Kick-off: round robot vacuum and mop

An online home-goods brand wants an entry-level floor robot for flats with hard floors, low rugs and door sills. It will sell at about 130 USD, so we aim for a factory cost of 48 USD at 100,000 a year. It travels as a parcel; breakage and "stopped working" returns would eat the margin.

What it must do:
- Fit under furniture: no more than 85 mm high. The rigid body may be up to 355 mm across, and the dry mass up to 2.3 kg.
- Clean in orderly lanes at 0.25 m/s or more, and collect dirt at least 35 mm beyond its own outline, along skirting boards.
- Give 1,200 Pa of suction and run 1.6 hours on a charge.
- Hold 350 ml of dust and 240 ml of water, a payload of 0.4 kg. It wipes while it vacuums and must not drip when parked.
- Cross 10 mm sills, full or empty. Stop at stairs, and notice furniture by a gentle touch at the latest.
- Let the owner empty it, wash the cloth and change the filter without tools. Anything that opens must bear a 15 N push at its edge.
- Survive an 80 cm drop in its carton.

What it must fit:
- The brand's existing dock, whose two sprung pins are 55 mm apart and touch the underside 54 mm behind the robot's foremost point. They supply 12 V at 1 A, and the robot parks within 4 mm of them.
- The brand's 12 V adapter with a 5.5 x 2.1 mm plug, and its 38 kHz infrared remote control.
- Air and parcel freight: the battery needs IEC 62133 and UN 38.3 certificates.

Processes and suppliers are open.

# The design

**What the floor asks of the robot**

I plan for 2.0 kg dry and 2.4 kg full, or 23.5 N. I estimate the centre of mass at 25 mm ahead of the wheel axle when empty and 4 mm ahead when full, so the front caster stays down in both cases. With the cloth carrying 2.1 N and the caster 2.3 N, each wheel bears (23.5 − 2.1 − 2.3) / 2 = 9.6 N full. Empty, it bears about 5.9 N.

Two cases size the drive. A wet cloth at a friction of 1.1 drags with 2.1 × 1.1 = 2.3 N. At a 10 mm sill, a 64 mm wheel has a lever of √(32² − 22²) = 23 mm, so a full robot asks 9.6 N × 23 mm = 0.22 N m of each wheel.

**Dust and water in one rear drawer**

The bin takes the rear of the disc and slides out backwards. It holds the dust chamber in the middle and the water tank round it, so the owner handles one box.

The alternative is a tank in the mop holder. Its 240 g would rest on the cloth and raise the drag to (2.1 + 2.35) × 1.1 = 4.9 N. The wheels push with 2 × 0.06 / 0.032 = 3.75 N at their rated torque, so that layout loses.

The wheels stand beside the suction channel, and fan, battery and main board fill the front. The body comes out 320 mm across and 75 mm high.

**Lanes without a turret**

A laser turret maps better, but stands some 20 mm proud. On this body that makes 95 mm, over the limit, and it is a costly bought unit. A gyroscope and wheel encoders steer straight lanes instead. Eight identical infrared boards do the looking: three down at the nose and ahead of each wheel, five out through the bumper's window.

The cost aim also rules out a roller brush with its own motor and gearbox. A plain mouth of 77 by 18 mm with a rubber scraper suits hard floors. Two side brushes feed it; their tufts end 76 mm from the brush's axis and reach 44 mm beyond the rim, diagonally ahead.

**Wheels on swinging gear cases**

Each gear case is also the suspension arm. It pivots about the motor's axis, 55.2 mm ahead of the axle, and drops 27 degrees, which is 25 mm at the wheel. An 11 N spring on a 23 mm lever gives 11 × 23 / 55.2 = 4.6 N at the wheel, and the arm's own weight adds about 0.5 N. That is less than the 5.9 N the wheel carries, so at a steady pace the arm rests on its stop and the ride height is fixed. The margin is thin when the robot is empty: a wet cloth's drag presses each wheel down by another 1.15 × 32 / 55.2 = 0.7 N, and a hard start may lift the body a little.

Three 3:1 stages and one of 34:14 give 65.6:1. The motor's 5,800 rpm becomes 88 rpm, or 0.30 m/s. At the 0.3 N m peak the last mesh carries 0.3 / 0.0136 = 22 N on a 5 mm face, about 15 MPa at the tooth root. The finer mesh before it carries 0.3 × 14 / 34 / 0.009 = 14 N on 3 mm, about 26 MPa. Acetal yields at about 65 MPa and stands some 30 MPa for a million loads, so it bears both for the moment that a sill takes.

The wheel overhangs its outer bush by 11.3 mm, and the bushes are 9.4 mm apart. The outer one therefore takes 9.6 × 20.7 / 9.4 = 21 N from the weight. At peak torque, traction raises that to 30 N and the last gear adds up to 12 N; 42 N is 1.5 MPa on 7 by 4 mm, or 0.05 MPa m/s at 0.03 m/s. The acetal journal bears about 0.1 MPa m/s even dry, so oil-filled bronze is enough, and ball bearings would only add cost. The cases and covers are glass-filled nylon, which keeps the shafts in line.

The brush drives reuse the same pinion and cluster gear, with a 54-tooth output: 40.5:1 and 148 rpm. One gear cover fits left and right. These shared moulds serve the cost aim.

**A bumper that feels what the robot cannot climb**

The bumper covers the front half and moves back 4 mm against a leaf spring onto two switches. Its retaining strip, not the switches, takes the stop; a full robot brings ½ × 2.4 × 0.30² = 0.11 J. The strip's skirt hangs to 12.5 mm above the floor, so a 10 mm sill passes under it and steps above 12.5 mm register.

The caster's fork has a ramp for sills. A 10 mm sill touches the wheels 23.2 mm ahead of their axle, but where its edge sinks 1.6 mm into a groove of the tyre, they start to lift only at √(30.4² − 22²) = 21.0 mm. The nozzle's front edge therefore lies at 19.5 mm. When the sill gets there, the wheels have raised the nozzle by at least 1.1 mm, and the upright face above its chamfer needs only 0.6 mm.

**Air and water kept apart**

Air goes from the mouth past a flap into the bin, up through mesh, foam and pleated filter, along a flat duct to a bought brushless blower, and out at the left rear through a foam silencer.

A wick is the cheapest way to wet the cloth, but it keeps dripping in the dock. I use a small air pump and five duckbill valves that open at 0.02 bar. A full tank stands 53 mm above them, which is only 0.005 bar, so the water's weight alone cannot open them. In a sealed tank, though, air that warms by about 5 °C would. A 3 mm hole in the tank's roof therefore lets it out through a bought membrane that holds the water back. The membrane passes 10 ml a minute at 0.02 bar: enough for the 281 × 5 / 298 = 5 ml by which 5 °C swell the air of an empty tank, and a tenth of what the pump gives. The mop holder floats on two springs and clips off by hand.

**Moulded housings, bought electrics**

At 100,000 a year the housings are injection moulded. ABS takes knocks, glue and ultrasonic welding; polypropylene is cheaper but hard to bond, and this design bonds the window and welds the bin. The bin's halves meet on a ridge that melts into a closed ring round the tank.

Motors, blower, pump, valves, switches and the battery are bought. A certified 7.4 V, 5,200 mAh pack settles the freight papers sooner than one of our own.

**Leads, assembly and repair**

Every sensor, switch and motor that is not on the main board itself stands on the chassis, and its lead runs to an edge of that board. All plugs but the battery's are mated before the shell goes on, and no lead crosses to the shell. The battery and charging sockets have pitches of their own, so their plugs fit no signal socket.

Wheel arms and brush drives are built first, then laid into the chassis from above. The obstacle sensors, fan, duct and board follow, then bin, shell, top plate and bumper. Battery, brushes, caster and mop go in from below. For repair, the battery has its own door with two screws, and each brush has one screw. The shell's six screws also come out from below; the mop, which covers two of them, and the bumper come off first.

**Check against the brief**

- **Size and mass:** met. It is 321 mm over the bumper's rubber strip, 75 mm high and an estimated 2.0 kg.
- **Speed:** met at the nominal 7.4 V, with 0.30 m/s; the end of a charge, when the motors slow, is to be tested. The sum predicts a miss there, with 0.30 × 6 / 7.4 = 0.24 m/s at 3 V a cell, so a faster wheel motor is needed.
- **Edge reach:** met only diagonally ahead, at 43 mm beyond the rubber strip. Straight to the side it is missed: the tufts reach 85 + 76 = 161 mm from the centre line, 1 mm past the body, so the robot must almost touch a skirting board to sweep along it. The controller therefore keeps the robot 10 to 35 mm off the board and turns its nose 48 degrees toward it and back every 60 mm, which brings the 43 mm to bear. At 35 mm out, 68 mm from the brush's axis, each turn sweeps 2 × √(76² − 68²) = 68 mm, so no gap is left. This costs time: the wheels run about 250 mm for each 60 mm, which makes 0.07 m/s along the board at best. Whether the brand takes that there, instead of 0.25 m/s, is still to be asked. Whether the mouth then picks up what the tufts fetch is to be tested.
- **Orderly lanes:** to be tested, since the gyroscope drifts with time.
- **Run time:** to be tested. A new pack run flat gives 38.5 Wh / 24 W = 1.6 h, with no reserve for ageing. An aged one falls short, so a larger pack and the room for it have to be worked out before release.
- **Suction:** missed at the mouth. The blower is rated at 1,200 Pa, and filter and duct will leave less than that there; how much is to be tested. Does the blower's rating satisfy the brand? If not, a stronger blower has to be worked out, along with the charge that it takes from the run time.
- **Capacity:** met by estimate, with about 409 ml of dust and 281 ml of water to the brim.
- **10 mm sills:** met in torque by the sum, to be tested in grip. From a standstill a full robot needs 0.22 N m at each wheel and an empty one 0.14 N m; a wet cloth adds 1.15 N × 22 mm = 0.03 N m. Cheaper wheel motors with a 0.2 N m peak would stall there, so these give 0.3 N m, a fifth above the 0.22 + 0.03 = 0.25 N m needed. A smooth tyre would also need a grip of about 1.05 at the sill's edge, and with a wet cloth about 1.3 full and 1.6 empty. Plain rubber does not hold that well, so the tyres have grooves 3.2 mm wide and 2 mm deep that hook onto the edge. They run right across, since a tread beside a groove would keep the edge out; a square edge sinks in by 1.6 mm. The tread, on rounded sills too, and a run-up are to be tested; if the tyres slip, the wheels must grow.
- **Stairs and touch:** to be tested, dark floors included. Nothing looks down behind, so the controller lets the robot reverse only over ground already covered. The one exception is the way out of the dock after hand placement: it backs out 100 mm, which clears the pins, then turns and drives on nose first. A card in the box asks for 0.5 m of level floor behind the parked robot; with a stair nearer than that, it can fall. This stays open until a sensor that looks down behind is added; the model has none yet.
- **No dripping:** to be tested. The valves hold back a full tank, and the vent in its roof lets warmed air out before it can open them. A drop that stays in the vent's 3 mm hole would block it, so the test has to begin with a tank filled to the brim.
- **Care without tools:** met for bin, filter and cloth. The owner must take the mop off for rugs; whether the brand agrees to that is an open question. How well the plain mouth cleans low rugs is to be tested, and a poor result would call for the roller brush.
- **15 N on the open lid:** to be tested. The short lever at the hinge puts 95 N on each pivot, or more on one if the push comes at a corner, and the small caps over them have little to spare. Caps and pivots must first be calculated for that corner push, and thickened where they fail. The same push on a half-drawn bin isn't calculated yet either.
- **Carton drop:** to be tested. Foam backs the battery, and the button's feet land on the supported board before its switch is crushed.
- **Dock, adapter and remote:** met in plug and frequency, and in position with the bumper at rest. A bumper pressed fully against the dock shifts the contacts by 4 mm on top of the parking error, so docking and charging are to be tested. Together they make 8 mm, and the plates reach only 7 mm either way, so the controller stops the wheels 7 mm after the 12 V arrives, when the pins have come from the plates' front edge to their middle.
- **Battery certificates:** to be confirmed with the pack's supplier.
- **48 USD:** not costed; quotes for moulds, bought parts and assembly have to settle it. The missing turret and roller, the shared gears and the single type of infrared board serve it; the stronger, dearer wheel motors work against it.

The suction question comes next, since it holds up release; the model that follows has no stronger blower.

design.py (build123d, millimetres) builds the pieces and their assembly, and ends with product, the parts list, where each made piece names the folder of its shop programs. Its other words: bodies: what moves as one, the first standing still; joins: how the copies of a body hold; joints: a tree, each at 0 in the pose drawn; stops: copies that meet at the end of a range; couples: gears, screws, belts and cables; followers: pushed along until they touch; rolls: how it runs on the floor; springs: their two ends; cables: drawn only; order: each copy with the way it comes from, and how far; show: about six seconds of the product at work; along: threaded on before the wire is fixed; bends: pressed aside as the other moves; limbs: a latch, tab or flap that bends as part of its piece; yearly: how many are made in a year; spec: the ratings, loads, sizes and flows of such a product; drives: what moves each axis; tools: tool points with their payload. Part 1 of 4:

FILE: design.py
"""Round robot vacuum and mop. +x is the way it drives, +y its left; the origin lies on the floor under the body's centre."""
import math
from functools import cache

from build123d import *


# Body
RADIUS, HEIGHT, WALL, DRAFT = 160, 75, 2, 0.6
LEAN = math.tan(math.radians(DRAFT))
FLOOR_Z = 10  # ground clearance
FLOOR_TOP = FLOOR_Z + WALL
SKIRT_Z, SEAM_Z, CREASE_Z = 24, 41, 70.5  # the shell's lower edge, the seam of the inner front wall, the foot of the rim's chamfer
RIM_OUT, RIM_IN, PLATE_R = 156.3, 151, 148
DECK_Z = 68.8
PLATE_Z = DECK_Z + WALL
PLATE_TOP = PLATE_Z + WALL
SHELL_END = -4.5
FRONT_R = 147.5  # the wall behind the bumper
PLATE_PEGS = [(0, 100), (0, -100), (55, 0), (-110, 0)]
PLATE_TAPES, PLATE_TAPE_W, PLATE_TAPE_T = (30, 120), 15, 0.15  # inner radii of the two rings of tape under the top plate
SHELL_POSTS, SHELL_POST_Z = [(x, s * y) for x, y in ((130, 27), (12, 136.5), (-70, 92)) for s in (1, -1)], 55
BUTTON_X, BUTTON_L, BUTTON_W, BUTTON_TRAVEL = 89, 32, 17, 0.3
BUTTON_PLAY = 0.5  # the button rests on its key switch, with this much room above and below its stroke
BUTTON_FOOT_Y, BUTTON_OVERTRAVEL = 7.75, 0.3  # two feet land on the main board past the switch's stroke

# Thread-forming screws of 2.6
PILOT, CLEAR, BOSS = 2, 2.9, 6

# Bumper
BUMPER_Z, BUMPER_WALL, BUMPER_TRAVEL = 22, 2.8, 4
WINDOW_ANGLE, WINDOW_STEP_ANGLE, WINDOW_LOW, WINDOW_Z, WINDOW_TOP, WINDOW_T = 77, 71.5, 27, 34, 56, 1.7
BUFFER_ANGLE, BUFFER_Z, BUFFER_TOP = 69, 26, 30
STRIP_T, FEELER_Z = 2.5, 12.5  # the retaining strip's skirt feels all that is too high for the nose's ramp
LIP_GAP, TAB_PLAY, TAB_R, TAB_ANGLE = 0.6, 0.1, 153.3, 30  # room under the bumper's lip, and the chassis tabs on which it rides
LUG_R, LUG_TOP, LUG_ANGLES = 155.2, 29, (-72, -45, -15, 15, 45, 72)
PEG_X, PEG_Y, PEG_D = 16.5, 151.3, 3.2
LEAF_X, LEAF_Z, LEAF_T, LEAF_W, LEAF_R = 150, 35, 0.25, 7, 2
STRIP_CORNER = 1  # of the stamped pieces
LEAF_RUNS, LEAF_BENDS = (9, 30.3, 4), (3, -35)  # half the root, arm and tip, and the bends between them

# Switch panel; its own x points out of the body
PANEL_ANGLE, PANEL_HALF, PANEL_TOP, PANEL_FLOOR = -116.2, 27.3, 51.5, 154
PANEL_POCKET = (-8, 22, 29, 49.5)
ROCKER_Y, JACK_Y, PANEL_Z = -1, 13.5, 38.5
VENT_L, VENT_W, VENT_PITCH, VENT_ROWS = 22, 3, 4.6, 5  # the exhaust grille, opposite the panel

# Bin and tank
BIN_R, BIN_HALF, BIN_SEAM, BIN_TOP, BIN_EDGE_Z, BIN_CORNER = 159.8, 122.2, 48, 67, 18, 4.5
BIN_Z = FLOOR_TOP + 0.1
BIN_FRONT, BIN_NOSE, BIN_WING, DUST_BACK, BIN_PLAY = -40, 78, -86, -126, 0.6
NOSE_R, DUST_R, BIN_LEAD, RAIL_END = 10, 8, 2, -106  # corners of the dust chamber, the bin's lead-in and the end of its rails
RIDGE_W, RIDGE_H = 0.6, 0.4  # the energy director of the bin's weld
BAY_FRONT, BAY_WING = BIN_FRONT + 2.4, BIN_WING + 1.65  # the bay's gasket lies in the front gap, squeezed by a third
INLET_HALF, INLET_Z = 40, 30
OUTLET_HALF, OUTLET_Z, OUTLET_TOP = 28, 54, 61.5
CATCH_HALF, CATCH_Z, CATCH_TOP, CATCH_GRIP = 18, 44.5, 68.6, (47, 57)
CATCH_FRONT, CATCH_X, CATCH_TRAVEL, CATCH_SEAT, HOOK_X, HOOK_HALF = -141.5, -153, 3, 20, -147, 8
LID_BACK, LID_INSET, SHELF_Z, WELL_WALL, FILTER_LEDGE = DUST_BACK - 1, 0.3, 63.3, 2.5, 6.2  # the lid uncovers the whole dust chamber
HINGE_X, HINGE_Z, HINGE_HALF, LID_OPEN = LID_BACK - 6, 64.2, 65, 135
LID_STOP = HINGE_X - (BIN_TOP - HINGE_Z) * math.tan(math.radians(LID_OPEN / 2))  # the edge of the hinge's trough, on which the open lid lies
HINGE_D, CAP_Y, CAP_L, CAP_W, CAP_T = 3, 35, 6, 9, 1.2
CAPS = [(HINGE_X, s * CAP_Y) for s in (1, -1)]
LATCH_Y, LATCH_W, LATCH_BARB, LATCH_END, LATCH_SWING = 51.5, 11, 1.25, 44, 5.5  # the lid's two snap tabs
FILTER_X, FILTER_L, FILTER_W, FILTER_Z, FILTER_SEAT, FILTER_TOP = (BIN_FRONT + DUST_BACK) / 2, 50, 100, 45, BIN_SEAM + WALL + 1.9, 58
FLAP_X, FLAP_Z = -43.8, 46.3
FILL_AT, FILL_D, FILL_TAB, VALVE_HOLE = (-108, -97), 13, 13, 3.6
BREATHER_AT, BREATHER_D, BREATHER_HOLE, BREATHER_T, BREATHER_SEAT = (-108, 97), 8, 3, 0.5, 0.6  # the tank's vent, sunk in its roof
PORT_Y, PORT_Z, PUMP_AT, PUMP_D, PUMP_Z, PUMP_SEAT = 110, 60, (-59, 113), 12, FLOOR_TOP + 1, 15
PORT_D, PORT_L, PORT_LEAD, PORT_GRIP = 7, 7, 1.2, 0.3  # the tank's socket for the air port's nose, its lead-in, and the squeeze of the nose's bead
DRIP_X, DRIP_PITCH, FEED_X, CHANNEL_W = -65, 32, -130, 7  # a channel in the bin's floor leads the water to the mop's leading edge
DRIPS = [(DRIP_X, DRIP_PITCH * k) for k in range(-2, 3)]

# Mop
MOP_R, MOP_FRONT, MOP_HALF, MOP_Z = 137, -58, 100, 3
MOP_DROP, MOP_RISE = 0.8, 3.4  # it floats on two clips
RAMP_Z, RAMP_ANGLE, RAMP_HALF = 0.8, 30, 70
RAMP_TOPS = (BIN_Z - MOP_RISE, FLOOR_Z - MOP_RISE - 0.1)  # under the bin, and under the chassis
CLIPS, CLIP_W, CLIP_HALF, CLIP_T, CLIP_BARB, CLIP_PLAY = [(-92, 54), (-92, -54)], 5, 2.9, 1.1, 0.65, 0.15
BARB_Z = BIN_Z + WALL + MOP_DROP - CLIP_PLAY
MOP_SPRING_D, MOP_SPRING_WIRE, MOP_SPRING_L = 12, 0.5, BIN_Z - MOP_Z - WALL
MOP_TAPES, TAPE_T, TAPE_SEAT = [(-84, 0, 0), (-116, 0, 0), (-94, 76, 90), (-94, -76, 90)], 1, 0.7
TAPE_W, TAPE_L = 20, 36

# Gears: a gearbox's own x runs from the motor to the output, and its z along the motor's shaft from the motor's face
FINE, COARSE, SHIFT, BACKLASH = 0.5, 0.8, 0.3, 0.12
PINION_T, WHEEL_T, LAST_PINION_T, AXLE_GEAR_T, BRUSH_GEAR_T = 12, 36, 14, 34, 54
GEAR_FACE, GEAR_STEP, LAST_FACE, PIN_D, PINION_Z = 3, 3.5, 5, 2, 2.5
SHAFT_D, SHAFT_FLAT, SHAFT_END, PINION_GRIP = 2, 0.5, 7, 0.01  # the motors' D-cut shafts, and how tight a side the pinion is on them
STAGE = FINE * (PINION_T + WHEEL_T) / 2
GEAR_Z = [PINION_Z + 0.5 + k * GEAR_STEP for k in range(4)]
ARM = 3 * STAGE + COARSE * (LAST_PINION_T + AXLE_GEAR_T) / 2
BRUSH_ARM = 2 * STAGE + FINE * (PINION_T + BRUSH_GEAR_T) / 2
MOTOR_D, MOTOR_HOLES, WHEEL_MOTOR_L, BRUSH_MOTOR_L = 24.4, [(0, 8.5), (0, -8.5)], 30.8, 18

# Wheel modules
WHEEL_D, WHEEL_W, TRACK, RIM_R, TREADS, DROP = 64, 16, 230, 28, 30, 27
AXLE_X = -10  # behind the centre, so that the caster stays down with a full bin
AXLE_Z, CASE_Y, CASE_R, CASE_DEPTH = WHEEL_D / 2, 83, 17, 21
PIVOT_X = AXLE_X + ARM
WHEEL_MID = TRACK / 2 - CASE_Y
CASE_SCREWS, CASE_PINS, CASE_PIN_L = [(-12.6, 0), (30, 12.6), (30, -12.6)], (1, 1.5, 3.5), 18
JOURNAL, BUSH_D, BUSH_L, HEX, HEX_Z, AXLE_END = 7, 10, 4, 5.5, 25, 32.8
BUSH_Z = (GEAR_Z[3] - 0.2 - BUSH_L, GEAR_Z[3] + LAST_FACE + 0.2)
SLEEVE_D, TRUNNION_D = 28, 8
WELL_IN, WELL_STEP, WELL_MID, WELL_OUT = CASE_Y - 0.4, 96, 107, 125.5
WELL_BACK, WELL_NOTCH, WELL_WAIST, WELL_FRONT = AXLE_X - 34.5, AXLE_X - 21.5, AXLE_X + 41, PIVOT_X + CASE_R + 1
FIN_LOW, FIN_TOP, LEDGE_X = 14.5, 16.7, AXLE_X - 14.5  # the arm's fin lands on a ledge of the floor
HOUSING_LOW, HOUSING_TOP, HOUSING_EAR, HOUSING_SCREWS = 52, 67.5, 2.8, [(AXLE_X - 18, 132.7), (AXLE_X + 52, 115), (AXLE_X + 28, 75.5)]
SPRING_Y, SPRING_LEVER, SPRING_D, SPRING_WIRE, ANCHOR_X, LUG_EYE = CASE_Y + CASE_DEPTH - 1.5, 23, 7, 0.8, AXLE_X - 24, 4
SPRING_Z, SPRING_L = AXLE_Z + SPRING_LEVER, PIVOT_X - LUG_EYE - ANCHOR_X
CATCH_SPRING_D, CATCH_SPRING_WIRE, CATCH_SPRING_L = 6, 0.5, CATCH_Z - CATCH_SEAT

# Side brushes
BRUSH_X, BRUSH_Y, TUFT_L, TUFT_TURN = 96, 85, 76, -5
TUFT_Z, TUFT_DROOP, TUFT_T, HUB_FOOT, HUB_WEB, CORE_R = 7.2, 6, 2.2, 2.7, 1.4, 5.2
BRUSH_HEADING, BRUSH_FACE_Z, BRUSH_DEPTH, BRUSH_R = 110, 32, 15.5, (13.8, 16.4)
BRUSH_SCREWS, BRUSH_PINS, BRUSH_PIN_L = [(-10.3, 0), (18, 11.4), (18, -11.4)], (1, 2.5), 12
BRUSH_EARS, BRUSH_EAR_Z = [(14, 18.7), (14, -18.7), (61, 0)], (11, 13.5)
BRUSH_JOURNAL, BRUSH_BOSS, BRUSH_BOSS_END, SQUARE, SQUARE_Z = 7.5, 14, 21, 5, (22.5, 25.7)

# Caster
CASTER_X, CASTER_WELL, CASTER_ROOF, TRAIL, ROLLER_D, ROLLER_W = 114, 17.3, 25, 7, 18, 12
STEM_D, STEM_L, STEM_Z, STEM_NECK_D, STEM_NECK_L, STEM_HEAD = 4, 30, 19.3, 2.8, 1.4, 2.8  # a grooved pin with neck, DIN 1469 C
CASTER_TOP = STEM_Z + STEM_L - STEM_HEAD - 0.1

# Air path
MOUTH_X, MOUTH_Z, SCRAPER_X = (-18, 0), 4, -20.5
NOZZLE_SCREWS = [(-28, 48), (-28, -48), (5.5, 25), (5.5, -25)]
NOZZLE_X, NOZZLE_LEAD = (BAY_FRONT - 0.3, 9.5), 1.4  # the nozzle's plate, which a sill reaches after the wheels, and the chamfer that leads its front edge over sills
FAN_X, FAN_R, FAN_Z, FAN_H, FAN_EYE, FAN_EAR_Z, FAN_EARS = 21, 31, 29.5, 19.5, 30, 36, [(21, -36.5), (44.5, 28)]
DUCT_Z, DUCT_TOP, DUCT_HALF, DUCT_SCREWS = 52, 66, 31, [(-19, 56), (-19, -56)]
FAN_MOUNT_GAP, FAN_OUTLET = 0.8, (-10, 12)
EXHAUST, EXHAUST_GATE = (-10.5, 22.5, 43.5, 66.5), (-8, 19)  # the silencer, and the opening in its outer wall

# Battery and electrics
PACK_X, PACK_W, PACK_L, PACK_Z, BAY_ROOF = 74.3, 37, 70, 13, 51.5
PACK_PLAY = 1.2  # a side, at the bay's mouth
DOOR_SCREWS, PACK_LEAD_X = [(68, 41), (68, -41)], 83
PLUG_W, PLUG_T, PLUG_TOP = 12.2, 5.6, 33  # the pack's plug
CONTACT_X, CONTACT_Y, CONTACT_W, CONTACT_T, CONTACT_TAG, CONTACT_FLANGE, CONTACT_SCREW = (100, 114), 27.5, 10, 0.4, 8, 12.2, 119
CONTACT_Z = FLOOR_Z - CONTACT_T
SOUNDER_AT, SOUNDER_Z, SOUNDER_H, SOUNDER_EAR, SOUNDER_EARS = (6, -61), FLOOR_TOP + 0.2, 8.5, 1.5, [(16, 0), (-16, 0)]
BOARD_X, BOARD_HALF, BOARD_CORNER, BOARD_Z, BOARD_T = (47, 122), 68, 22, 57, 1.6
BOARD_MID = sum(BOARD_X) / 2
BOARD_SCREWS, BOARD_RESTS = [(76, 52), (76, -52), (109, 12), (109, -12)], [(60, 25), (60, -25), (BUTTON_X, BUTTON_FOOT_Y), (BUTTON_X, -BUTTON_FOOT_Y)]
KEY_H = 5
EYE_L, EYE_W, EYE_T, EYE_PITCH, EYE_HOLE, EYE_PLUG = 36, 9, 1.2, 7, -12.5, 11.5  # the infrared boards
CLIFF_R, CLIFF_Z, CLIFF_ANGLES = 138.6, 20, (0, 60, -60)
LOOK_R, LOOK_Z, LOOK_ANGLES = 139, 47.5, (0, 35, -35, 63, -63)
CARRIER_R, CARRIER_ANGLES, SNOUT_R, SNOUT_HALF = 140, (-75, -23, 23, 75), 152.5, 8
CARRIER_TOP, LOOK_TOP = LOOK_Z - EYE_W / 2, LOOK_Z + EYE_W / 2
BEACON_R, BEACON_ANGLES, BEACON_W, BEACON_T, BEACON_H = 143, (17, -17), 6, 4, 7  # the receivers for the dock's beams and the remote control
SWITCH_L, SWITCH_W, SWITCH_H, PLUNGER_OUT = 10, 8, 6, 6.5
SWITCH_Z = DECK_Z - SWITCH_H / 2
BUMP_X, BUMP_Y, DROP_AT, BIN_SWITCH_AT = 92, 104, (AXLE_X + 44, 87.5), (-35.8, -65.5)
SIDES, HANDS = (1, -1), ("left", "right")


# Sketches and drafted features
def polar(r, angle):
    return r * math.cos(math.radians(angle)), r * math.sin(math.radians(angle))


def wall_r(z):
    """The radius of the body's drafted outer wall at that height."""
    return RADIUS - (z - BUMPER_Z) * LEAN


def outline(*corners, r=0):
    """A polygon; a corner's third number, or else r, rounds it."""
    with BuildSketch() as sketch:
        Polygon(*[c[:2] for c in corners], align=None)
        for c in corners:
            if radius := (c[2] if len(c) > 2 else r):
                fillet(sketch.vertices().sort_by_distance((c[0], c[1], 0))[0], radius)
    face = sketch.face()
    return face if face.normal_at().Z > 0 else -face


def rect(x0, x1, y0, y1, r=0):
    return outline((x0, y0), (x1, y0), (x1, y1), (x0, y1), r=r)


def centred(length, width, x=0, y=0, r=0):
    return rect(x - length / 2, x + length / 2, y - width / 2, y + width / 2, r)


def disc(d, x=0, y=0):
    return Face(Wire.make_circle(d / 2, Plane((x, y, 0))))


def discs(d, places):
    return [disc(d, *place) for place in places]


def oval(length, width, x=0, y=0):
    with BuildSketch() as sketch:
        with Locations((x, y)):
            SlotOverall(length, width)
    return sketch.face()


def hexagon(across):
    with BuildSketch() as sketch:
        RegularPolygon(across / 2, 6, major_radius=False)
    return sketch.face()


def lobe(r0, length, r1):
    """Two circles on the x axis, and the tangents between them."""
    angle = math.degrees(math.acos((r0 - r1) / length))
    (ax, ay), (bx, by) = polar(r0, angle), polar(r1, angle)
    with BuildSketch() as sketch:
        with BuildLine():
            ThreePointArc((ax, ay), (-r0, 0), (ax, -ay))
            Line((ax, -ay), (length + bx, -by))
            ThreePointArc((length + bx, -by), (length + r1, 0), (length + bx, by))
            Line((length + bx, by), (ax, ay))
        make_face()
    return sketch.face()


def both(face):
    """A sketch and its image on the other side of the centre line."""
    return [face, face.mirror(Plane.XZ)]


def prism(face, z0, z1, angle=DRAFT):
    """The sketch lies at z0 and narrows by the draft toward z1."""
    solid = Solid.extrude(face.face().moved(Pos(0, 0, z0)), (0, 0, z1 - z0))
    walls = [f for f in solid.faces() if abs(f.normal_at().Z) < 0.01]
    return solid.draft(walls, Plane((0, 0, z0), z_dir=(0, 0, z1 - z0)), angle) if angle else solid


def pad(faces, z0, z1, angle=DRAFT, on=Plane.XY, mode=Mode.ADD):
    """Extrudes one sketch or several, with draft, in the piece that is being built."""
    add([on.location * prism(f, z0, z1, angle) for f in (faces if isinstance(faces, list) else [faces])], mode=mode)


def pocket(faces, z0, z1, angle=DRAFT, on=Plane.XY):
    pad(faces, z0, z1, angle, on, Mode.SUBTRACT)


def bore(d, places, z0, z1, on=Plane.XY):
    pocket(discs(d, places), z0, z1, 0, on)


def pilot(places, z0, z1):
    """Deep holes for thread-forming screws, with draft."""
    pocket(discs(PILOT + 0.1, places), z0, z1)


def seat(d, x, z0, z1, lead=0.8):
    """A press seat without draft, and its lead-in at z0."""
    way = math.copysign(lead, z1 - z0)
    add(Pos(x, 0) * turned((0, z0), (d / 2 + lead / 2, z0), (d / 2, z0 + way), (d / 2, z1), (0, z1)), mode=Mode.SUBTRACT)


def turned(*corners, start=0, arc=360):
    """A solid of revolution about z, from its section in (radius, height)."""
    return Solid.revolve(Rot(0, 0, start) * Plane.XZ.location * outline(*corners), arc, Axis.Z)


def band(inside, outside, z0, z1, start, end):
    """A curved strip that follows the body's wall, between two offsets from it."""
    return turned((wall_r(z0) + inside, z0), (wall_r(z0) + outside, z0), (wall_r(z1) + outside, z1), (wall_r(z1) + inside, z1), start=start, arc=end - start)


def behind(x, z0, z1, angle=DRAFT):
    """All that lies behind x, between two heights."""
    return prism(rect(-2 * RADIUS, x, -2 * RADIUS, 2 * RADIUS), z0, z1, angle)


def post(places, top, foot=FLOOR_Z + 1):
    """Screw posts; a tall one is cored from below."""
    pad(discs(BOSS + 2 * LEAN * (top - foot), places), foot, top)
    bore(PILOT, places, top, max(top - 8, foot + 0.3))
    if top - foot > 16:
        pocket(discs(3 + 2 * LEAN * (top - foot), places), foot - 1, top - 9.5)


def countersink(places, z):
    """Seats for countersunk screws that come from below."""
    add([Pos(x, y, z) * turned((0, 0), (2.6, 0), (2.6, 0.2), (CLEAR / 2, 1.35), (CLEAR / 2, 4), (0, 4)) for x, y in places], mode=Mode.SUBTRACT)


def around(angles, *faces):
    """The sketches, turned about the body's axis to each angle."""
    return [Rot(0, 0, a) * face for a in angles for face in faces]


def switch_towers(places, foot):
    """Towers, cored from below, in which limit switches lie under the shell's deck."""
    seats = lambda grow, half=SWITCH_W / 2: [Pos(x, y) * Rot(0, 0, a) * rect(-SWITCH_L - grow, grow, -half - grow, half + grow) for x, y, a in places]
    flare = (DECK_Z - foot) * LEAN
    pad(seats(1.6 + flare), foot + 1, DECK_Z)
    pocket(seats(flare - 0.1), foot, DECK_Z - SWITCH_H - WALL)
    pocket(seats(0.15), DECK_Z, DECK_Z - SWITCH_H)
    pocket(seats(2.5, 0.3), DECK_Z, DECK_Z - SWITCH_H)


def teeth(module, count, shift, gap_on_x=False):
    """The outline of an involute gear of 20 degrees."""
    pitch, pressure = module * count / 2, math.radians(20)
    base, root, tip = pitch * math.cos(pressure), pitch - (1.25 - shift) * module, pitch + (1 + shift) * module
    thickness = module * (math.pi / 2 + 2 * shift * math.tan(pressure)) - BACKLASH / 2
    involute = lambda a: math.tan(a) - a
    half = lambda r: math.degrees(thickness / (2 * pitch) + involute(pressure) - involute(math.acos(min(base / r, 1))))
    foot, step, edges = max(base, root), 360 / count, []
    flank = (foot, (2 * foot + tip) / 3, tip)
    for k in range(count):
        a = (k + 0.5 * gap_on_x) * step
        for way in (-1, 1):
            edges.append(Edge.make_three_point_arc(*[polar(r, a + way * half(r)) for r in flank]))
            if foot > root:
                edges.append(Edge.make_line(polar(root, a + way * half(foot)), polar(foot, a + way * half(foot))))
        edges.append(Edge.make_line(polar(tip, a - half(tip)), polar(tip, a + half(tip))))
        edges.append(Edge.make_line(polar(root, a + half(foot)), polar(root, a + step - half(foot))))
    return Face(Wire(edges))


def bent_strip(runs, bends, thickness, radius):
    """The section of a strip that starts along +x with its underside on y = 0; a positive bend turns it up."""
    at, heading, low, high = Vector(0, 0), 0, [], []
    across = lambda a: Vector(*polar(1, a + 90))
    for run, bend in zip(runs, (*bends, 0)):
        end = at + Vector(*polar(run, heading))
        low.append(Edge.make_line(at, end))
        high.append(Edge.make_line(at + across(heading) * thickness, end + across(heading) * thickness))
        at = end
        if bend:
            reach = radius + thickness if bend > 0 else -radius
            centre, turns = at + across(heading) * reach, (heading, heading + bend / 2, heading + bend)
            low.append(Edge.make_three_point_arc(*[centre - across(a) * reach for a in turns]))
            high.append(Edge.make_three_point_arc(*[centre - across(a) * (reach - thickness) for a in turns]))
            heading += bend
            at = centre - across(heading) * reach
    return Face(Wire([*low, *high, Edge.make_line((0, 0), (0, thickness)), Edge.make_line(at, at + across(heading) * thickness)]))


# Places of the units
def wheel_frame(side):
    return Plane((PIVOT_X, side * CASE_Y, AXLE_Z), x_dir=(-1, 0, 0), z_dir=(0, side, 0)).location


def brush_frame(side):
    u, v = polar(1, BRUSH_HEADING)
    return Plane((BRUSH_X - BRUSH_ARM * u, side * (BRUSH_Y - BRUSH_ARM * v), BRUSH_FACE_Z), x_dir=(u, side * v, 0), z_dir=(0, 0, -1)).location


def cliff_frame(angle):
    return Plane((*polar(CLIFF_R, angle), CLIFF_Z), x_dir=(*polar(1, angle + (90 if angle <= 0 else -90)), 0), z_dir=(0, 0, -1)).location


def look_frame(angle):
    return Plane((*polar(LOOK_R, angle), LOOK_Z), x_dir=(*polar(1, angle + (90 if angle >= 0 else -90)), 0), z_dir=(*polar(1, angle), 0)).location


def spot(frame, x=0, y=0, z=0):
    """A point of a unit, in the robot's coordinates."""
    return tuple((frame * Pos(x, y, z)).position)


def plan(frame, points):
    return [spot(frame, *p)[:2] for p in points]


PANEL, GRILLE = Rot(0, 0, PANEL_ANGLE), Rot(0, 0, -PANEL_ANGLE)
BRUSH_POSTS = [p for s in SIDES for p in plan(brush_frame(s), BRUSH_EARS)]
CLIFF_POSTS = [spot(cliff_frame(a), EYE_HOLE)[:2] for a in CLIFF_ANGLES]
HOUSING_POSTS = [(x, s * y) for s in SIDES for x, y in HOUSING_SCREWS]
LUGS = [polar(LUG_R, a) for a in LUG_ANGLES]
TOWER_SWITCHES = [(BUMP_X, BUMP_Y, 0), (BUMP_X, -BUMP_Y, 0), (*BIN_SWITCH_AT, 180)]
CARRIER_POSTS = [polar(CARRIER_R, a) for a in CARRIER_ANGLES]
SOUNDER_POSTS = plan(Pos(*SOUNDER_AT), SOUNDER_EARS)
CONTACT_POSTS = [(CONTACT_SCREW, s * CONTACT_Y) for s in SIDES]
# The main board's sockets: the middle of each mouth on the board's edge, the way it faces, and its pins
SOCKETS = {f"{name} {hand}": (x, s * y, s * facing, pins) for s, hand in zip(SIDES, HANDS) for name, x, y, facing, pins in (
    ("wheel", 54.5, BOARD_HALF, 90, 5), ("drop", 65, BOARD_HALF, 90, 2), ("bump", 72.3, BOARD_HALF, 90, 2), ("flank", 94.5, BOARD_HALF, 90, 3),
    ("cliff", BOARD_X[1] - 14.5, BOARD_HALF - 7.5, 45, 3), ("look", BOARD_X[1] - 7.5, BOARD_HALF - 14.5, 45, 3), ("brush", BOARD_X[1], 38, 0, 2),
    ("beacon", BOARD_X[1], 21, 0, 3))}
SOCKETS |= {"battery": (PACK_LEAD_X, BOARD_HALF, 90, 3), "switch": (PACK_LEAD_X, -BOARD_HALF, -90, 2), "look ahead": (BOARD_X[1], 12, 0, 3), "cliff ahead": (BOARD_X[1], -12, 0, 3),
            "dock": (BOARD_X[1], 0, 0, 2), "fan": (BOARD_X[0], 39, 180, 4), "pump": (BOARD_X[0], 51, 180, 2), "jack": (BOARD_X[0], -39, 180, 2), "bin": (BOARD_X[0], -51, 180, 2),
            "sounder": (BOARD_X[0], -28, 180, 2)}
SOCKET_PITCH = {"ZE": 1.5, "PH": 2, "XH": 2.5, "VH": 3.96}  # the JST series
SERIES = dict.fromkeys(SOCKETS, "PH") | {"battery": "VH", "switch": "VH", "jack": "XH", "dock": "XH", "pump": "ZE", "sounder": "ZE"}  # no plug fits a socket in which it does harm
RIM = [(wall_r(CREASE_Z), CREASE_Z, 1.5), (RIM_OUT, HEIGHT, 3), (RIM_IN, HEIGHT, 1)]


# Shells
def shell_notches():
    """The openings in the shell's skirt: for the bin, its catch, the switch panel and the exhaust grille."""
    half, top = BIN_HALF + BIN_PLAY, BIN_TOP + 0.5
    foot = half + (top - 20) * LEAN
    mouth = outline((-foot, 20), (foot, 20), (half, top, BIN_CORNER + 0.5), (-half, top, BIN_CORNER + 0.5))
    return [Plane.YZ.location * prism(mouth, -RADIUS - 5, -95, 0),
            prism(rect(-RADIUS - 5, -RIM_IN, -CATCH_HALF - 0.5, CATCH_HALF + 0.5), BIN_TOP, CATCH_TOP + 0.4),
            *[side * prism(rect(150, RADIUS + 5, -PANEL_HALF - 0.5, PANEL_HALF + 0.5), 20, PANEL_TOP) for side in (PANEL, GRILLE)]]


def make_upper_shell():
    skirt = [(0, SKIRT_Z - 1), (wall_r(SKIRT_Z - 1) - WALL, SKIRT_Z - 1), (wall_r(CREASE_Z) - WALL, CREASE_Z - 0.7), (RIM_OUT - 1.1, HEIGHT - WALL),
             (RIM_IN + 0.8, HEIGHT - WALL), (PLATE_R + WALL + 0.05, HEIGHT - 3.1), (PLATE_R + WALL, DECK_Z), (0, DECK_Z)]
    with BuildPart() as shell:
        # Rear half with its raised rim, and the set-back wall behind the bumper
        add(turned((0, SKIRT_Z), (wall_r(SKIRT_Z), SKIRT_Z), *RIM, (PLATE_R, PLATE_TOP + 0.4), (0, PLATE_TOP + 0.4)) & behind(SHELL_END, SKIRT_Z, HEIGHT + 1))
        add(turned((0, SEAM_Z), (FRONT_R - 0.2, SEAM_Z), (FRONT_R + 0.1, DECK_Z), (PLATE_R + 2.4, DECK_Z), (PLATE_R + 2.35, PLATE_TOP - 0.3), (0, PLATE_TOP - 0.3)))
        add(turned(*skirt) & (behind(SHELL_END - WALL, SEAM_Z, HEIGHT) + behind(0, 0, SEAM_Z, 0)), mode=Mode.SUBTRACT)
        pocket(disc(2 * FRONT_R - 3.8), SEAM_Z, DECK_Z)
        pocket(disc(2 * PLATE_R + 0.04), HEIGHT, PLATE_Z)
        add(shell_notches(), mode=Mode.SUBTRACT)
        # Bosses, and the ribs that hold the bin down
        pad(discs(BOSS + 0.6, SHELL_POSTS), DECK_Z + 1, SHELL_POST_Z)
        pilot(SHELL_POSTS, SHELL_POST_Z, DECK_Z)
        pad(both(rect(-135, -46, 39.4, 40.6)), DECK_Z + 1, BIN_TOP + 0.25)
        pocket(outline((-136, DECK_Z), (-135, DECK_Z), (-127, BIN_TOP), (-136, BIN_TOP)), -42, 42, 0, Plane.XZ)
        pocket(rect(HOOK_X - 0.3, CATCH_FRONT + 1, -HOOK_HALF - 0.5, HOOK_HALF + 0.5), DECK_Z, PLATE_Z, 0)
        bore(4.2, PLATE_PEGS, DECK_Z, PLATE_Z)
        pocket([disc(2 * (r + PLATE_TAPE_W)) - disc(2 * r) for r in PLATE_TAPES], PLATE_Z, PLATE_Z - PLATE_TAPE_T, 0)  # room for the top plate's tape
        pocket(both(centred(16, 22, PACK_LEAD_X, BOARD_HALF, 2)), DECK_Z, PLATE_Z, 0)  # headroom for the two power plugs
        # The button's guide
        pad(oval(BUTTON_L + 7.5, BUTTON_W + 7.5, BUTTON_X), DECK_Z + 1, DECK_Z - 2)
        pad(oval(BUTTON_L + 4, BUTTON_W + 4, BUTTON_X), DECK_Z, DECK_Z - 3.8)
        pocket(oval(BUTTON_L + 4.4, BUTTON_W + 4.4, BUTTON_X), PLATE_Z, PLATE_Z - 1.1 - BUTTON_TRAVEL - 2 * BUTTON_PLAY)
        pocket(oval(BUTTON_L + 0.5, BUTTON_W + 0.5, BUTTON_X), PLATE_Z, DECK_Z - 3.8)
        # Ways for the sensors and the bumper's strikers, and ribs that hold the sensors down; no lead goes to the shell
        pocket(around(LOOK_ANGLES, rect(140, 150, -SNOUT_HALF - 0.5, SNOUT_HALF + 0.5)), SEAM_Z, LOOK_TOP + 0.15)
        pocket(around(BEACON_ANGLES, rect(140, 150, -BEACON_W / 2 - 2.2, BEACON_W / 2 + 2.2)), SEAM_Z, CARRIER_TOP + BEACON_H + 0.15)
        pad(around(LOOK_ANGLES, rect(LOOK_R - 3, FRONT_R - 0.8, -0.8, 0.8)), DECK_Z + 1, LOOK_TOP + 0.15)
        pocket(both(rect(BUMP_X + 5, BUMP_X + 20, BUMP_Y - 3, BUMP_Y + 3)), SEAM_Z, DECK_Z)
        pad(both(centred(SWITCH_H, 1.5, *DROP_AT)), DECK_Z + 1, HOUSING_LOW + SWITCH_L + 0.1)  # they hold the wheel-drop switches down
    return shell.part


def make_top_plate():
    with BuildPart() as plate:
        add(turned((0, 0), (PLATE_R - 0.3, 0), (PLATE_R - 0.35, WALL, 0.5), (0, WALL)))
        pad(discs(4, PLATE_PEGS), 0, -WALL)
        bore(1.6, PLATE_PEGS, -WALL, 0)
        pocket(oval(BUTTON_L + 0.6, BUTTON_W + 0.6, BUTTON_X), 0, WALL, 0)
    return plate.part


def make_button():
    """z = 0 is the top of its flange."""
    foot, top = BOARD_Z + BOARD_T + KEY_H - PLATE_Z + BUTTON_PLAY, BUTTON_PLAY + WALL + 0.6
    with BuildPart() as button:
        pad(oval(BUTTON_L + 4, BUTTON_W + 4), 0, -1.1)
        pad(oval(BUTTON_L, BUTTON_W), 0, top)
        fillet(button.faces().sort_by(Axis.Z)[-1].edges(), 0.5)
        pocket(oval(BUTTON_L - 3, BUTTON_W - 3), top, top - 0.4, 45)
        pad(oval(BUTTON_L, BUTTON_W), 0, -5)
        pocket(oval(BUTTON_L - 3, BUTTON_W - 3), -5, top - WALL)
        pad([centred(4, 1.2), centred(1.2, 4)], top - 1.5, foot)  # the cross that presses the key switch
        pad(both(centred(8, 1.35, 0, BUTTON_FOOT_Y)), -5, foot - KEY_H + BUTTON_TRAVEL + BUTTON_OVERTRAVEL)
    return button.part


def make_bumper():
    step_y = (wall_r(WINDOW_Z) - WINDOW_T - 0.1) * polar(1, WINDOW_STEP_ANGLE - 0.2)[1]
    buffer_y = (RADIUS - 0.6) * polar(1, BUFFER_ANGLE + 0.2)[1]
    with BuildPart() as bumper:
        add(turned((RADIUS, BUMPER_Z), *RIM, (PLATE_R + 0.3, HEIGHT - 0.9), (PLATE_R + 0.3, PLATE_TOP + LIP_GAP), (RIM_OUT - 1.3, PLATE_TOP + LIP_GAP - 0.25),
                   (wall_r(CREASE_Z) - BUMPER_WALL, CREASE_Z - 0.7), (RADIUS - BUMPER_WALL, BUMPER_Z), start=-90, arc=180))
        # Recesses of the window and the buffer strip
        add(band(-WINDOW_T - 0.1, 1, WINDOW_LOW, WINDOW_TOP, -WINDOW_ANGLE, WINDOW_ANGLE) - prism(rect(0, 200, -step_y, step_y), 0, WINDOW_Z, 0), mode=Mode.SUBTRACT)
        add(band(-0.6, 1, BUFFER_Z, BUFFER_TOP, -80, 80) & prism(rect(0, 200, -buffer_y, buffer_y), 0, HEIGHT, 0), mode=Mode.SUBTRACT)
        # Openings for the sensors, lugs for the retaining strip, shoes that ride on the chassis tabs and strikers for the switches
        pocket([rect(polar(159, a - 4)[1], polar(159, a + 4)[1], LOOK_Z - 6, LOOK_Z + 6) for a in LOOK_ANGLES + BEACON_ANGLES], 30, 170, 0, Plane.YZ)
        pad([Rot(0, 0, a) * outline((LUG_R - 2.8, -2.8, 2.5), (RADIUS - 2.2, -2.8), (RADIUS - 2.2, 2.8), (LUG_R - 2.8, 2.8, 2.5)) for a in LUG_ANGLES], LUG_TOP, BUMPER_Z)
        bore(PILOT, LUGS, BUMPER_Z, LUG_TOP)
        pad([*around((TAB_ANGLE, -TAB_ANGLE), rect(TAB_R - 1.6, RADIUS - 2.2, -1.2, 1.2)), *both(rect(PEG_X + 2.4, PEG_X + 4.6, PEG_Y - 2, RADIUS - 3.4))], LUG_TOP, SKIRT_Z + TAB_PLAY)
        pad([centred(3.2, 4.4, s * BUMP_Y, SWITCH_Z) for s in SIDES], 119, BUMP_X + PLUNGER_OUT + 0.1, on=Plane.YZ)
    return bumper.part


def make_window():
    end = WINDOW_ANGLE - 0.05
    with BuildPart() as window:
        add(band(-WINDOW_T - 0.05, 0, WINDOW_LOW + 0.1, WINDOW_TOP - 0.1, -end, end))
        add(band(-3, 1, WINDOW_LOW, WINDOW_Z + 0.1, -WINDOW_STEP_ANGLE, WINDOW_STEP_ANGLE), mode=Mode.SUBTRACT)
    return window.part


def make_buffer_strip():
    with BuildPart() as strip:
        add(turned((RADIUS - 0.62, BUFFER_Z + 0.1), (RADIUS + 1, BUFFER_Z + 0.1, 0.6), (RADIUS + 1, BUFFER_TOP - 0.1, 0.6), (RADIUS - 0.66, BUFFER_TOP - 0.1),
                   start=-BUFFER_ANGLE, arc=2 * BUFFER_ANGLE))
    return strip.part


def make_retaining_strip():
    foot = BUMPER_Z - STRIP_T
    with BuildPart() as strip:
        add(turned((140, foot), (RADIUS - 2.1, foot), (RADIUS - 2, FEELER_Z), (RADIUS - 0.8, FEELER_Z), (RADIUS - 0.38, BUMPER_Z), (140, BUMPER_Z), start=-90, arc=180))
        pocket(disc(2 * FRONT_R + 1, BUMPER_TRAVEL - 0.5), foot, BUMPER_Z)  # this edge lands on the chassis and takes the knock
        pad(both(disc(PEG_D, PEG_X, PEG_Y)), BUMPER_Z, SKIRT_Z + 0.5, 0)
        countersink(LUGS, foot)
    return strip.part


def make_leaf_spring():
    """It lies along x, and its arms lean toward +z"""
    with BuildPart() as leaf:
        pad(bent_strip(LEAF_RUNS, LEAF_BENDS, LEAF_T, LEAF_R), -LEAF_W / 2, LEAF_W / 2, 0, Plane.XZ)
        fillet(leaf.edges().filter_by(lambda e: e.length < 2 * LEAF_T and e.center().X > sum(LEAF_RUNS[:2])), STRIP_CORNER)
        mirror(about=Plane.YZ)
        bore(CLEAR, [(0, 0)], 0, LEAF_T)
    return leaf.part


def make_sensor_carrier():
    """It stands on the chassis and holds the obstacle sensors, the dock receivers and the bumper's switches"""
    r0, r1, half = CARRIER_R - 1.2, FRONT_R - 2.7, BEACON_W / 2
    with BuildPart() as carrier:
        add(turned((r0, SEAM_Z), (r1, SEAM_Z), (r1, CARRIER_TOP), (r0, CARRIER_TOP), start=CARRIER_ANGLES[0], arc=2 * CARRIER_ANGLES[-1]))
        floors = [*around(LOOK_ANGLES, rect(LOOK_R - 3, LOOK_R + 2, -EYE_L / 2 - 2, EYE_L / 2 + 2), rect(LOOK_R, SNOUT_R, -SNOUT_HALF, SNOUT_HALF)),
                  *around(BEACON_ANGLES, rect(BEACON_R - 1.7, BEACON_R + BEACON_T + 1.7, -half - 1.7, half + 1.7)), *discs(7.4, CARRIER_POSTS)]
        pad(floors, SEAM_Z, CARRIER_TOP, 0)
        bore(CLEAR, CARRIER_POSTS, SEAM_Z, CARRIER_TOP)
        # Each sensor has two slots and a snout, whose flanged baffle keeps emitter and receiver from seeing the same spot of the window
        slots = both(rect(LOOK_R - 3, LOOK_R + 2, EYE_L / 2 - 1.5, EYE_L / 2 + 2))
        baffle = outline(*[(x, s * y) for s in SIDES for x, y in ((LOOK_R + 0.3, 0.9), (SNOUT_R - 1.5, 0.9), (SNOUT_R - 1.5, 2.5), (SNOUT_R, 2.5))[::s]])
        pad(around(LOOK_ANGLES, *slots, baffle, *both(rect(LOOK_R + 0.3, SNOUT_R, SNOUT_HALF - 1.5, SNOUT_HALF))), CARRIER_TOP, LOOK_TOP)
        pocket(around(LOOK_ANGLES, rect(LOOK_R - EYE_T - 0.2, LOOK_R + 0.2, -EYE_L / 2 - 0.25, EYE_L / 2 + 0.25)), LOOK_TOP, CARRIER_TOP)
        # Seats of the receivers
        pad(around(BEACON_ANGLES, rect(BEACON_R - 1.7, BEACON_R + BEACON_T + 1.7, -half - 1.7, half + 1.7)), CARRIER_TOP, CARRIER_TOP + BEACON_H)
        pocket(around(BEACON_ANGLES, rect(BEACON_R - 0.2, BEACON_R + BEACON_T + 0.2, -half - 0.2, half + 0.2), rect(BEACON_R + 1, SNOUT_R, -2, 2)), CARRIER_TOP + BEACON_H, CARRIER_TOP)
        # Towers of the bumper's switches
        pad(both(rect(BUMP_X - SWITCH_L - 2.2, BUMP_X + 2.2, BUMP_Y - SWITCH_W / 2 - 2.2, BUMP_Y + SWITCH_W / 2 + 2.2)), SEAM_Z, CARRIER_TOP, 0)
        switch_towers(TOWER_SWITCHES[:2], SEAM_Z)
    return carrier.part


def panel_face():
    """A curved plate that fills a notch of the skirt, with a flange that lies behind the shell."""
    within = lambda *sides: Plane.YZ.location * prism(rect(*sides), 150, 165, 0)
    add(band(-WALL - 0.3, 0, SKIRT_Z, PANEL_TOP, -15, 15) & within(-PANEL_HALF, PANEL_HALF, SKIRT_Z, PANEL_TOP - 0.2))
    flange = band(-WALL - 1.7, -WALL - 0.2, SKIRT_Z, PANEL_TOP + 2.5, -15, 15) & within(-PANEL_HALF - 2, PANEL_HALF + 2, 0, HEIGHT)
    add(flange - within(-PANEL_HALF + 1.2, PANEL_HALF - 1.2, SKIRT_Z + 1.2, PANEL_TOP - 1.4))


def make_exhaust_grille():
    """It lets the air out to the left rear, over floor that has been swept"""
    middle = (SKIRT_Z + PANEL_TOP) / 2
    with BuildPart() as grille:
        panel_face()
        pocket([oval(VENT_L, VENT_W, s * (VENT_L + WALL) / 2, middle + VENT_PITCH * (k - (VENT_ROWS - 1) / 2)) for s in SIDES for k in range(VENT_ROWS)], RADIUS + 1, RADIUS - 6, on=Plane.YZ)
    return grille.part


def make_switch_panel():
    y0, y1, z0, z1 = PANEL_POCKET
    with BuildPart() as panel:
        panel_face()
        add(Plane.YZ.location * prism(rect(y0 - 1.8, y1 + 1.8, z0 - 1.8, z1 + 1.8, 2.5), RADIUS, PANEL_FLOOR - WALL) & band(-12, -1, SKIRT_Z, PANEL_TOP + 2, -15, 15))
        pocket(rect(y0, y1, z0, z1, 1), RADIUS + 1, PANEL_FLOOR, on=Plane.YZ)
        pocket([centred(9, 13, ROCKER_Y, PANEL_Z), disc(8.2, JACK_Y, PANEL_Z)], PANEL_FLOOR, PANEL_FLOOR - WALL, 0, Plane.YZ)  # cut-outs of a KCD11 rocker and an M8 jack
    return panel.part


# Bin and tank
def bin_plan(inset=0):
    nose, wing, front, shoulder = BIN_NOSE - inset, BIN_HALF - inset, BIN_FRONT - inset, BIN_WING - inset
    half = [(front, nose, NOSE_R - inset), (shoulder, nose, 1 + inset), (shoulder, wing, 4 - inset), (-RADIUS - 5, wing)]
    return (outline(*half, *[(x, -y, *r) for x, y, *r in half[::-1]]) & disc(2 * (BIN_R - inset))).face()


def dust_plan(inset=0):
    return rect(DUST_BACK + inset, BIN_FRONT + 15, -BIN_NOSE + inset, BIN_NOSE - inset, DUST_R - inset)


def chamber_plan(inset=0):
    """The dust chamber, from the outside of its walls inward."""
    half = [(BIN_FRONT - inset, BIN_NOSE - inset, NOSE_R - inset), (DUST_BACK + inset, BIN_NOSE - inset, max(DUST_R - inset, 0.5))]
    return outline(*half, *[(x, -y, r) for x, y, r in half[::-1]])


def channel_plan(grow=0):
    """The water's way from the tank to the drip valves."""
    half, end = CHANNEL_W / 2 + grow, DRIPS[-1][1] + CHANNEL_W / 2 + grow
    return [rect(DRIP_X - half, DRIP_X + half, -end, end, 1 + grow), rect(FEED_X - 2.5 - grow, DRIP_X, -2.5 - grow, 2.5 + grow, 1 + grow)]


def drip_cover_plan(grow=0):
    """The cover shuts the channel, and its two ears hold the mop's clips."""
    x, y = CLIPS[0]
    return [*channel_plan(WALL + grow), *both(rect(x - 7.5 - grow, DRIP_X, y - 7.5 - grow, y + 7.5 + grow, 3 + grow))]


def catch_plan(inset=0):
    return rect(-RADIUS - 5, CATCH_FRONT + 2.5 - inset, -CATCH_HALF - 5.5 + inset, CATCH_HALF + 5.5 - inset, 2.5 - inset)


def chambers(room, floor):
    """The room of a bin half, parted by its walls into tank, dust chamber and the catch's pocket."""
    rib = lambda face: prism(face, BIN_SEAM, floor, -DRAFT)
    return room - rib(dust_plan()) - rib(catch_plan()), room & prism(dust_plan(WALL), BIN_SEAM, floor), room & prism(catch_plan(WALL), BIN_SEAM, floor)


def weld_lip(play=0):
    """The step that locates the bin's halves for welding. It ends inside the tank, short of the catch's walls, and crosses no weld"""
    step = prism(bin_plan(1 - play), BIN_SEAM, BIN_SEAM + 1 + play, 0) - prism(bin_plan(WALL + play), BIN_SEAM, BIN_SEAM + 2, 0)
    return (step & prism(rect(-RADIUS, -92 + play, -RADIUS, RADIUS), 0, HEIGHT, 0)) - prism(catch_plan(play - 1), 0, HEIGHT, 0)


def catch_window(z0, z1):
    return prism(rect(-RADIUS - 5, CATCH_FRONT + 0.3, -CATCH_HALF - 0.35, CATCH_HALF + 0.35), z0, z1)


def inlet_notch():
    return prism(rect(FLAP_X, BIN_FRONT + 1, -INLET_HALF, INLET_HALF), BIN_SEAM, INLET_Z)


def port_socket(reach=1):
    """The socket for the air port's nose, with its lead-in and the air valve's hole in its floor"""
    r, hole = PORT_D / 2, VALVE_HOLE / 2
    section = [(hole, -PORT_L - 3), (hole, -PORT_L), (r - (PORT_L - PORT_LEAD) * LEAN, -PORT_L), (r, -PORT_LEAD), (r + PORT_LEAD, 0), (r + PORT_LEAD, reach)]
    return Pos(BIN_WING, PORT_Y, PORT_Z) * Plane.YZ.location * turned((0, -PORT_L - 3), *section, (0, reach))


def weld_ridges():
    """The energy director on every wall of the bin's base. The mould forms it, and the weld melts it away"""
    taper = lambda face: Solid.make_loft([face(w).outer_wire().moved(Pos(0, 0, z)) for w, z in ((RIDGE_W, BIN_SEAM), (0.1, BIN_SEAM + RIDGE_H))], ruled=True)
    ridge = lambda plan, middle: taper(lambda w: plan(middle - w / 2)) - taper(lambda w: plan(middle + w / 2))
    within = lambda face: prism(face, BIN_SEAM, BIN_TOP, 0)
    walls = ridge(bin_plan, 0.5) + (ridge(dust_plan, 1) & within(bin_plan(0.5)) & within(rect(-RADIUS, BIN_WING, -RADIUS, RADIUS))) + (ridge(catch_plan, 1) & within(bin_plan(0.5)))
    walls += [taper(lambda w: centred(w, 1, BIN_WING, s * (BIN_NOSE - 0.5))) for s in SIDES]  # these close the ring round the tank, where the dust chamber's wall meets the outer one
    return walls - within(rect(FLAP_X, 0, -INLET_HALF - 1, INLET_HALF + 1)) - within(rect(-RADIUS - 5, CATCH_X, -CATCH_HALF - 1, CATCH_HALF + 1))


def make_bin_base():
    keel = lambda t: turned((0, BIN_Z + t), (PLATE_R - t / 4, BIN_Z + t), (RADIUS + 5, BIN_EDGE_Z + 2.5 + 1.1 * t), (RADIUS + 5, HEIGHT), (0, HEIGHT))
    def tub(inset, lead):
        solid = prism(bin_plan(inset), BIN_SEAM, BIN_Z + inset)
        return solid.chamfer(lead, None, solid.faces().sort_by(Axis.Z)[0].edges()) & keel(inset)

    with BuildPart() as base:
        add(tub(0, BIN_LEAD))
        add(list(chambers(tub(WALL, BIN_LEAD / 2), BIN_Z)), mode=Mode.SUBTRACT)
        add([weld_lip(), weld_ridges()])
        pad(rect(FLAP_X + 0.46, BIN_FRONT - 1, -INLET_HALF - 3, INLET_HALF + 3), BIN_Z + 1.8, FLAP_Z - 1.9)  # the flap's seat
        add([catch_window(BIN_SEAM + 2, CATCH_Z - CATCH_TRAVEL), inlet_notch()], mode=Mode.SUBTRACT)
        # Saddles of the flap and seat of the catch's spring
        pad(both(rect(FLAP_X - 4.2, BIN_FRONT - 1, INLET_HALF + 2.4, INLET_HALF + 5)), BIN_Z + 1.8, BIN_SEAM)
        pocket(outline((FLAP_X - 1.65, BIN_SEAM), (FLAP_X - 1.65, FLAP_Z - 1.6, 1.6), (FLAP_X + 1.65, FLAP_Z - 1.6, 1.6), (FLAP_X + 1.65, BIN_SEAM)), -INLET_HALF - 6, INLET_HALF + 6, 0, Plane.XZ)
        pad([rect(-BIN_R + 1.2, CATCH_X + 4, -0.8, 0.8), centred(1.6, 8, CATCH_X)], BIN_EDGE_Z - 0.4, CATCH_SEAT)
        pad([rect(CATCH_X - 1, CATCH_X + 4, -0.8, 0.8), centred(1.6, 8, CATCH_X)], BIN_EDGE_Z - 0.4, BIN_Z + 3.6, -DRAFT)
        pad([rect(CATCH_X + 2, CATCH_X + 4, -0.8, 0.8)], BIN_Z + 3.6, BIN_Z + 2, -DRAFT)
        pad(disc(4, CATCH_X), BIN_Z + 4, CATCH_SEAT + 6)
        # The water channel with its cover's rebate, and the blind sockets of the mop's clips
        floor, sockets = BIN_Z + WALL, lambda t: [centred(CLIP_W + 0.5 + 2 * t, 2 * (CLIP_HALF + CLIP_BARB + 0.4 + t), *place, 0.5 + t) for place in CLIPS]
        pad(drip_cover_plan(1.8), floor, floor + 1.8, 0)
        pad(channel_plan(1.8), floor, floor + 3.8, 0)
        pad(sockets(1.8), floor, BARB_Z + MOP_RISE + 5.4)
        pocket(drip_cover_plan(0.1), BIN_Z, floor, 0)
        pocket(channel_plan(), floor, floor + 2, 0)
        pocket(sockets(0), floor, BARB_Z + MOP_RISE + 3.6)
        bore(4, [(FEED_X, 0)], floor, floor + 4)
    return base.part

def make_drip_cover():
    """It is cemented into the bin's floor"""
    with BuildPart() as cover:
        pad(drip_cover_plan(), BIN_Z, BIN_Z + WALL, 0)
        bore(VALVE_HOLE, DRIPS, BIN_Z, BIN_Z + WALL)
        pocket([centred(CLIP_W + 2 * CLIP_PLAY, 2 * (CLIP_HALF + CLIP_PLAY), *place) for place in CLIPS], BIN_Z, BIN_Z + WALL, 0)
    return cover.part


def make_bin_top():
    def crown(t):
        half, top = BIN_HALF - t, BIN_TOP - t
        side = half - (top - BIN_SEAM) * LEAN
        return Plane.YZ.location * prism(outline((-half, BIN_SEAM), (half, BIN_SEAM), (side, top, BIN_CORNER - t), (-side, top, BIN_CORNER - t)), -RADIUS - 5, 0, 0)

    def trough(t):
        floor = HINGE_Z - HINGE_D - t
        section = outline((LID_STOP - 1.3 * t, BIN_TOP), (HINGE_X - 2 - t / 2, floor), (DUST_BACK + 1, floor), (DUST_BACK + 1, BIN_TOP))
        return Plane.XZ.location * prism(section, -RADIUS, RADIUS, 0) & prism(rect(CATCH_FRONT + 0.6, LID_BACK + 0.4 + t, -HINGE_HALF - t, HINGE_HALF + t), BIN_TOP, floor)

    recess = lambda t: rect(LID_BACK - t, BIN_FRONT + 5, -BIN_NOSE - 0.9 - t, BIN_NOSE + 0.9 + t, 1 + t)
    with BuildPart() as top:
        add(prism(bin_plan(), BIN_SEAM, BIN_TOP) & crown(0))
        tank, _, catch_pocket = chambers(prism(bin_plan(WALL), BIN_SEAM, BIN_TOP) & crown(WALL), BIN_TOP)
        add([tank, catch_pocket, weld_lip(0.08), catch_window(BIN_SEAM, BIN_TOP + 1)], mode=Mode.SUBTRACT)
        # The lid's recess, hinge and barbs
        inside = prism(bin_plan(1), BIN_SEAM, BIN_TOP)
        bearings, slot = both(rect(LID_STOP - 1, DUST_BACK, CAP_Y - CAP_L / 2, CAP_Y + CAP_L / 2)), HINGE_D / 2 + 0.1
        add([prism(recess(WALL), BIN_TOP - 1, SHELF_Z - WALL) & inside, trough(WALL)])
        pocket(recess(0), BIN_TOP, SHELF_Z)
        add(trough(0) - [prism(face, BIN_TOP, BIN_SEAM, -DRAFT) for face in bearings], mode=Mode.SUBTRACT)
        pocket([centred(CAP_W + 0.1, CAP_L + 0.1, *place) for place in CAPS], BIN_TOP, BIN_TOP - CAP_T, 0)
        saddle = outline((HINGE_X - slot, BIN_TOP), (HINGE_X - slot, HINGE_Z - slot, slot - 0.05), (HINGE_X + slot, HINGE_Z - slot, slot - 0.05), (HINGE_X + slot, BIN_TOP))
        pocket(saddle, -CAP_Y - CAP_L, CAP_Y + CAP_L, 0, Plane.XZ)
        barb = outline((BIN_FRONT - 1, BIN_SEAM), (BIN_FRONT + LATCH_BARB, BIN_SEAM), (BIN_FRONT + LATCH_BARB, BIN_SEAM + 0.6), (BIN_FRONT - 0.2, BIN_SEAM + 3.6), (BIN_FRONT - 1, BIN_SEAM + 3.6))
        for s in SIDES:
            pad(barb, s * LATCH_Y - 2.5, s * LATCH_Y + 2.5, 0, Plane.XZ)
        # The dust chamber is open over its whole plan, but for the filter's ledge
        pocket(chamber_plan(WELL_WALL), SHELF_Z + 0.5, BIN_SEAM + WALL)
        pocket(chamber_plan(FILTER_LEDGE), BIN_SEAM, BIN_SEAM + WALL, 0)
        # Air outlet, pump port and filler
        pocket(rect(-OUTLET_HALF, OUTLET_HALF, OUTLET_Z, OUTLET_TOP, 1), BIN_FRONT + 1, BIN_FRONT - 3, 0, Plane.YZ)
        boss = PORT_D / 2 + WALL
        pad(rect(BIN_WING - PORT_L - WALL, BIN_WING - 1, PORT_Y - boss, PORT_Y + boss), BIN_TOP - 1, PORT_Z - boss)
        add(port_socket(), mode=Mode.SUBTRACT)
        pad(disc(FILL_D + 10, *FILL_AT), BIN_TOP - 1, BIN_TOP - 4.2)
        pad(Pos(*FILL_AT) * rect(0, FILL_TAB + 8, -6.5, 6.5), BIN_TOP - 1, BIN_TOP - 3.6)
        pocket([disc(FILL_D + 6.5, *FILL_AT), Pos(*FILL_AT) * rect(0, FILL_TAB + 5.5, -4.5, 4.5, 2)], BIN_TOP, BIN_TOP - 1.6)
        bore(FILL_D, [FILL_AT], BIN_TOP, BIN_TOP - 4.2)
        # The tank's vent
        bore(BREATHER_D + 0.4, [BREATHER_AT], BIN_TOP, BIN_TOP - BREATHER_SEAT)
        bore(BREATHER_HOLE, [BREATHER_AT], BIN_TOP, BIN_TOP - WALL - 1)
    return top.part


def make_catch():
    face = rect(-CATCH_HALF, CATCH_HALF, CATCH_Z, CATCH_TOP, 0.5)
    with BuildPart() as catch:
        pad(face, CATCH_X, CATCH_FRONT, on=Plane.YZ)
        add(Plane.YZ.location * prism(face, CATCH_X, -RADIUS) & prism(disc(2 * BIN_R - 0.4), 0, HEIGHT, 0))
        pad([rect(s * (CATCH_HALF - 1), s * (CATCH_HALF + 3), CATCH_Z + 0.5, BIN_TOP - WALL) for s in SIDES], CATCH_X, CATCH_X - 2.9, 0, Plane.YZ)  # ears
        pocket(rect(-CATCH_HALF + 2.5, CATCH_HALF - 2.5, *CATCH_GRIP, 1.5), -RADIUS, CATCH_FRONT - 2.2, on=Plane.YZ)
        pocket(rect(-CATCH_HALF + 2.5, CATCH_HALF - 2.5, CATCH_GRIP[1] + WALL, CATCH_TOP - 2.2, 1), CATCH_FRONT, -BIN_R + 3.2, on=Plane.YZ)
        pad(outline((HOOK_X, CATCH_TOP - 1), (CATCH_FRONT, CATCH_TOP - 1), (CATCH_FRONT, CATCH_TOP - 0.2), (HOOK_X + 1, PLATE_Z - 0.2), (HOOK_X, PLATE_Z - 0.2)),
            -HOOK_HALF, HOOK_HALF, 0, Plane.XZ)  # the hook and its ramp
        pad(disc(4, CATCH_X), CATCH_Z + 1, CATCH_Z - 4)
    return catch.part


# Side brush
def tuft_plane(k):
    return Plane(Pos(0, 0, TUFT_Z) * Rot(0, 0, 120 * k) * Rot(0, TUFT_DROOP, 0))


@cache
def make_tuft():
    """A bundle of nylon bristles along x, whose ends the floor bends flat; drawn as five strands"""
    tips = [p for k in range(-2, 3) for p in ((TUFT_L, 1.5 * k - 0.5), (TUFT_L, 1.5 * k + 0.5), (44, 0.9 * k + 0.45))][:-1]
    knee, half = (TUFT_Z - TUFT_T / 2 - 0.02) / polar(1, TUFT_DROOP)[1], TUFT_T / 2
    rise = (TUFT_L + 1 - knee) * math.tan(math.radians(TUFT_DROOP))
    with BuildPart() as tuft:
        pad(outline((14, -1.6), (28, -1.6), *tips, (28, 1.6), (14, 1.6)), -TUFT_T, 2 * TUFT_T, 0)
        pad(outline((0, -half), (knee, -half), (TUFT_L + 1, rise - half), (TUFT_L + 1, rise + half), (knee, half), (0, half)), -5, 5, 0, Plane.XZ, Mode.INTERSECT)
    return tuft.part
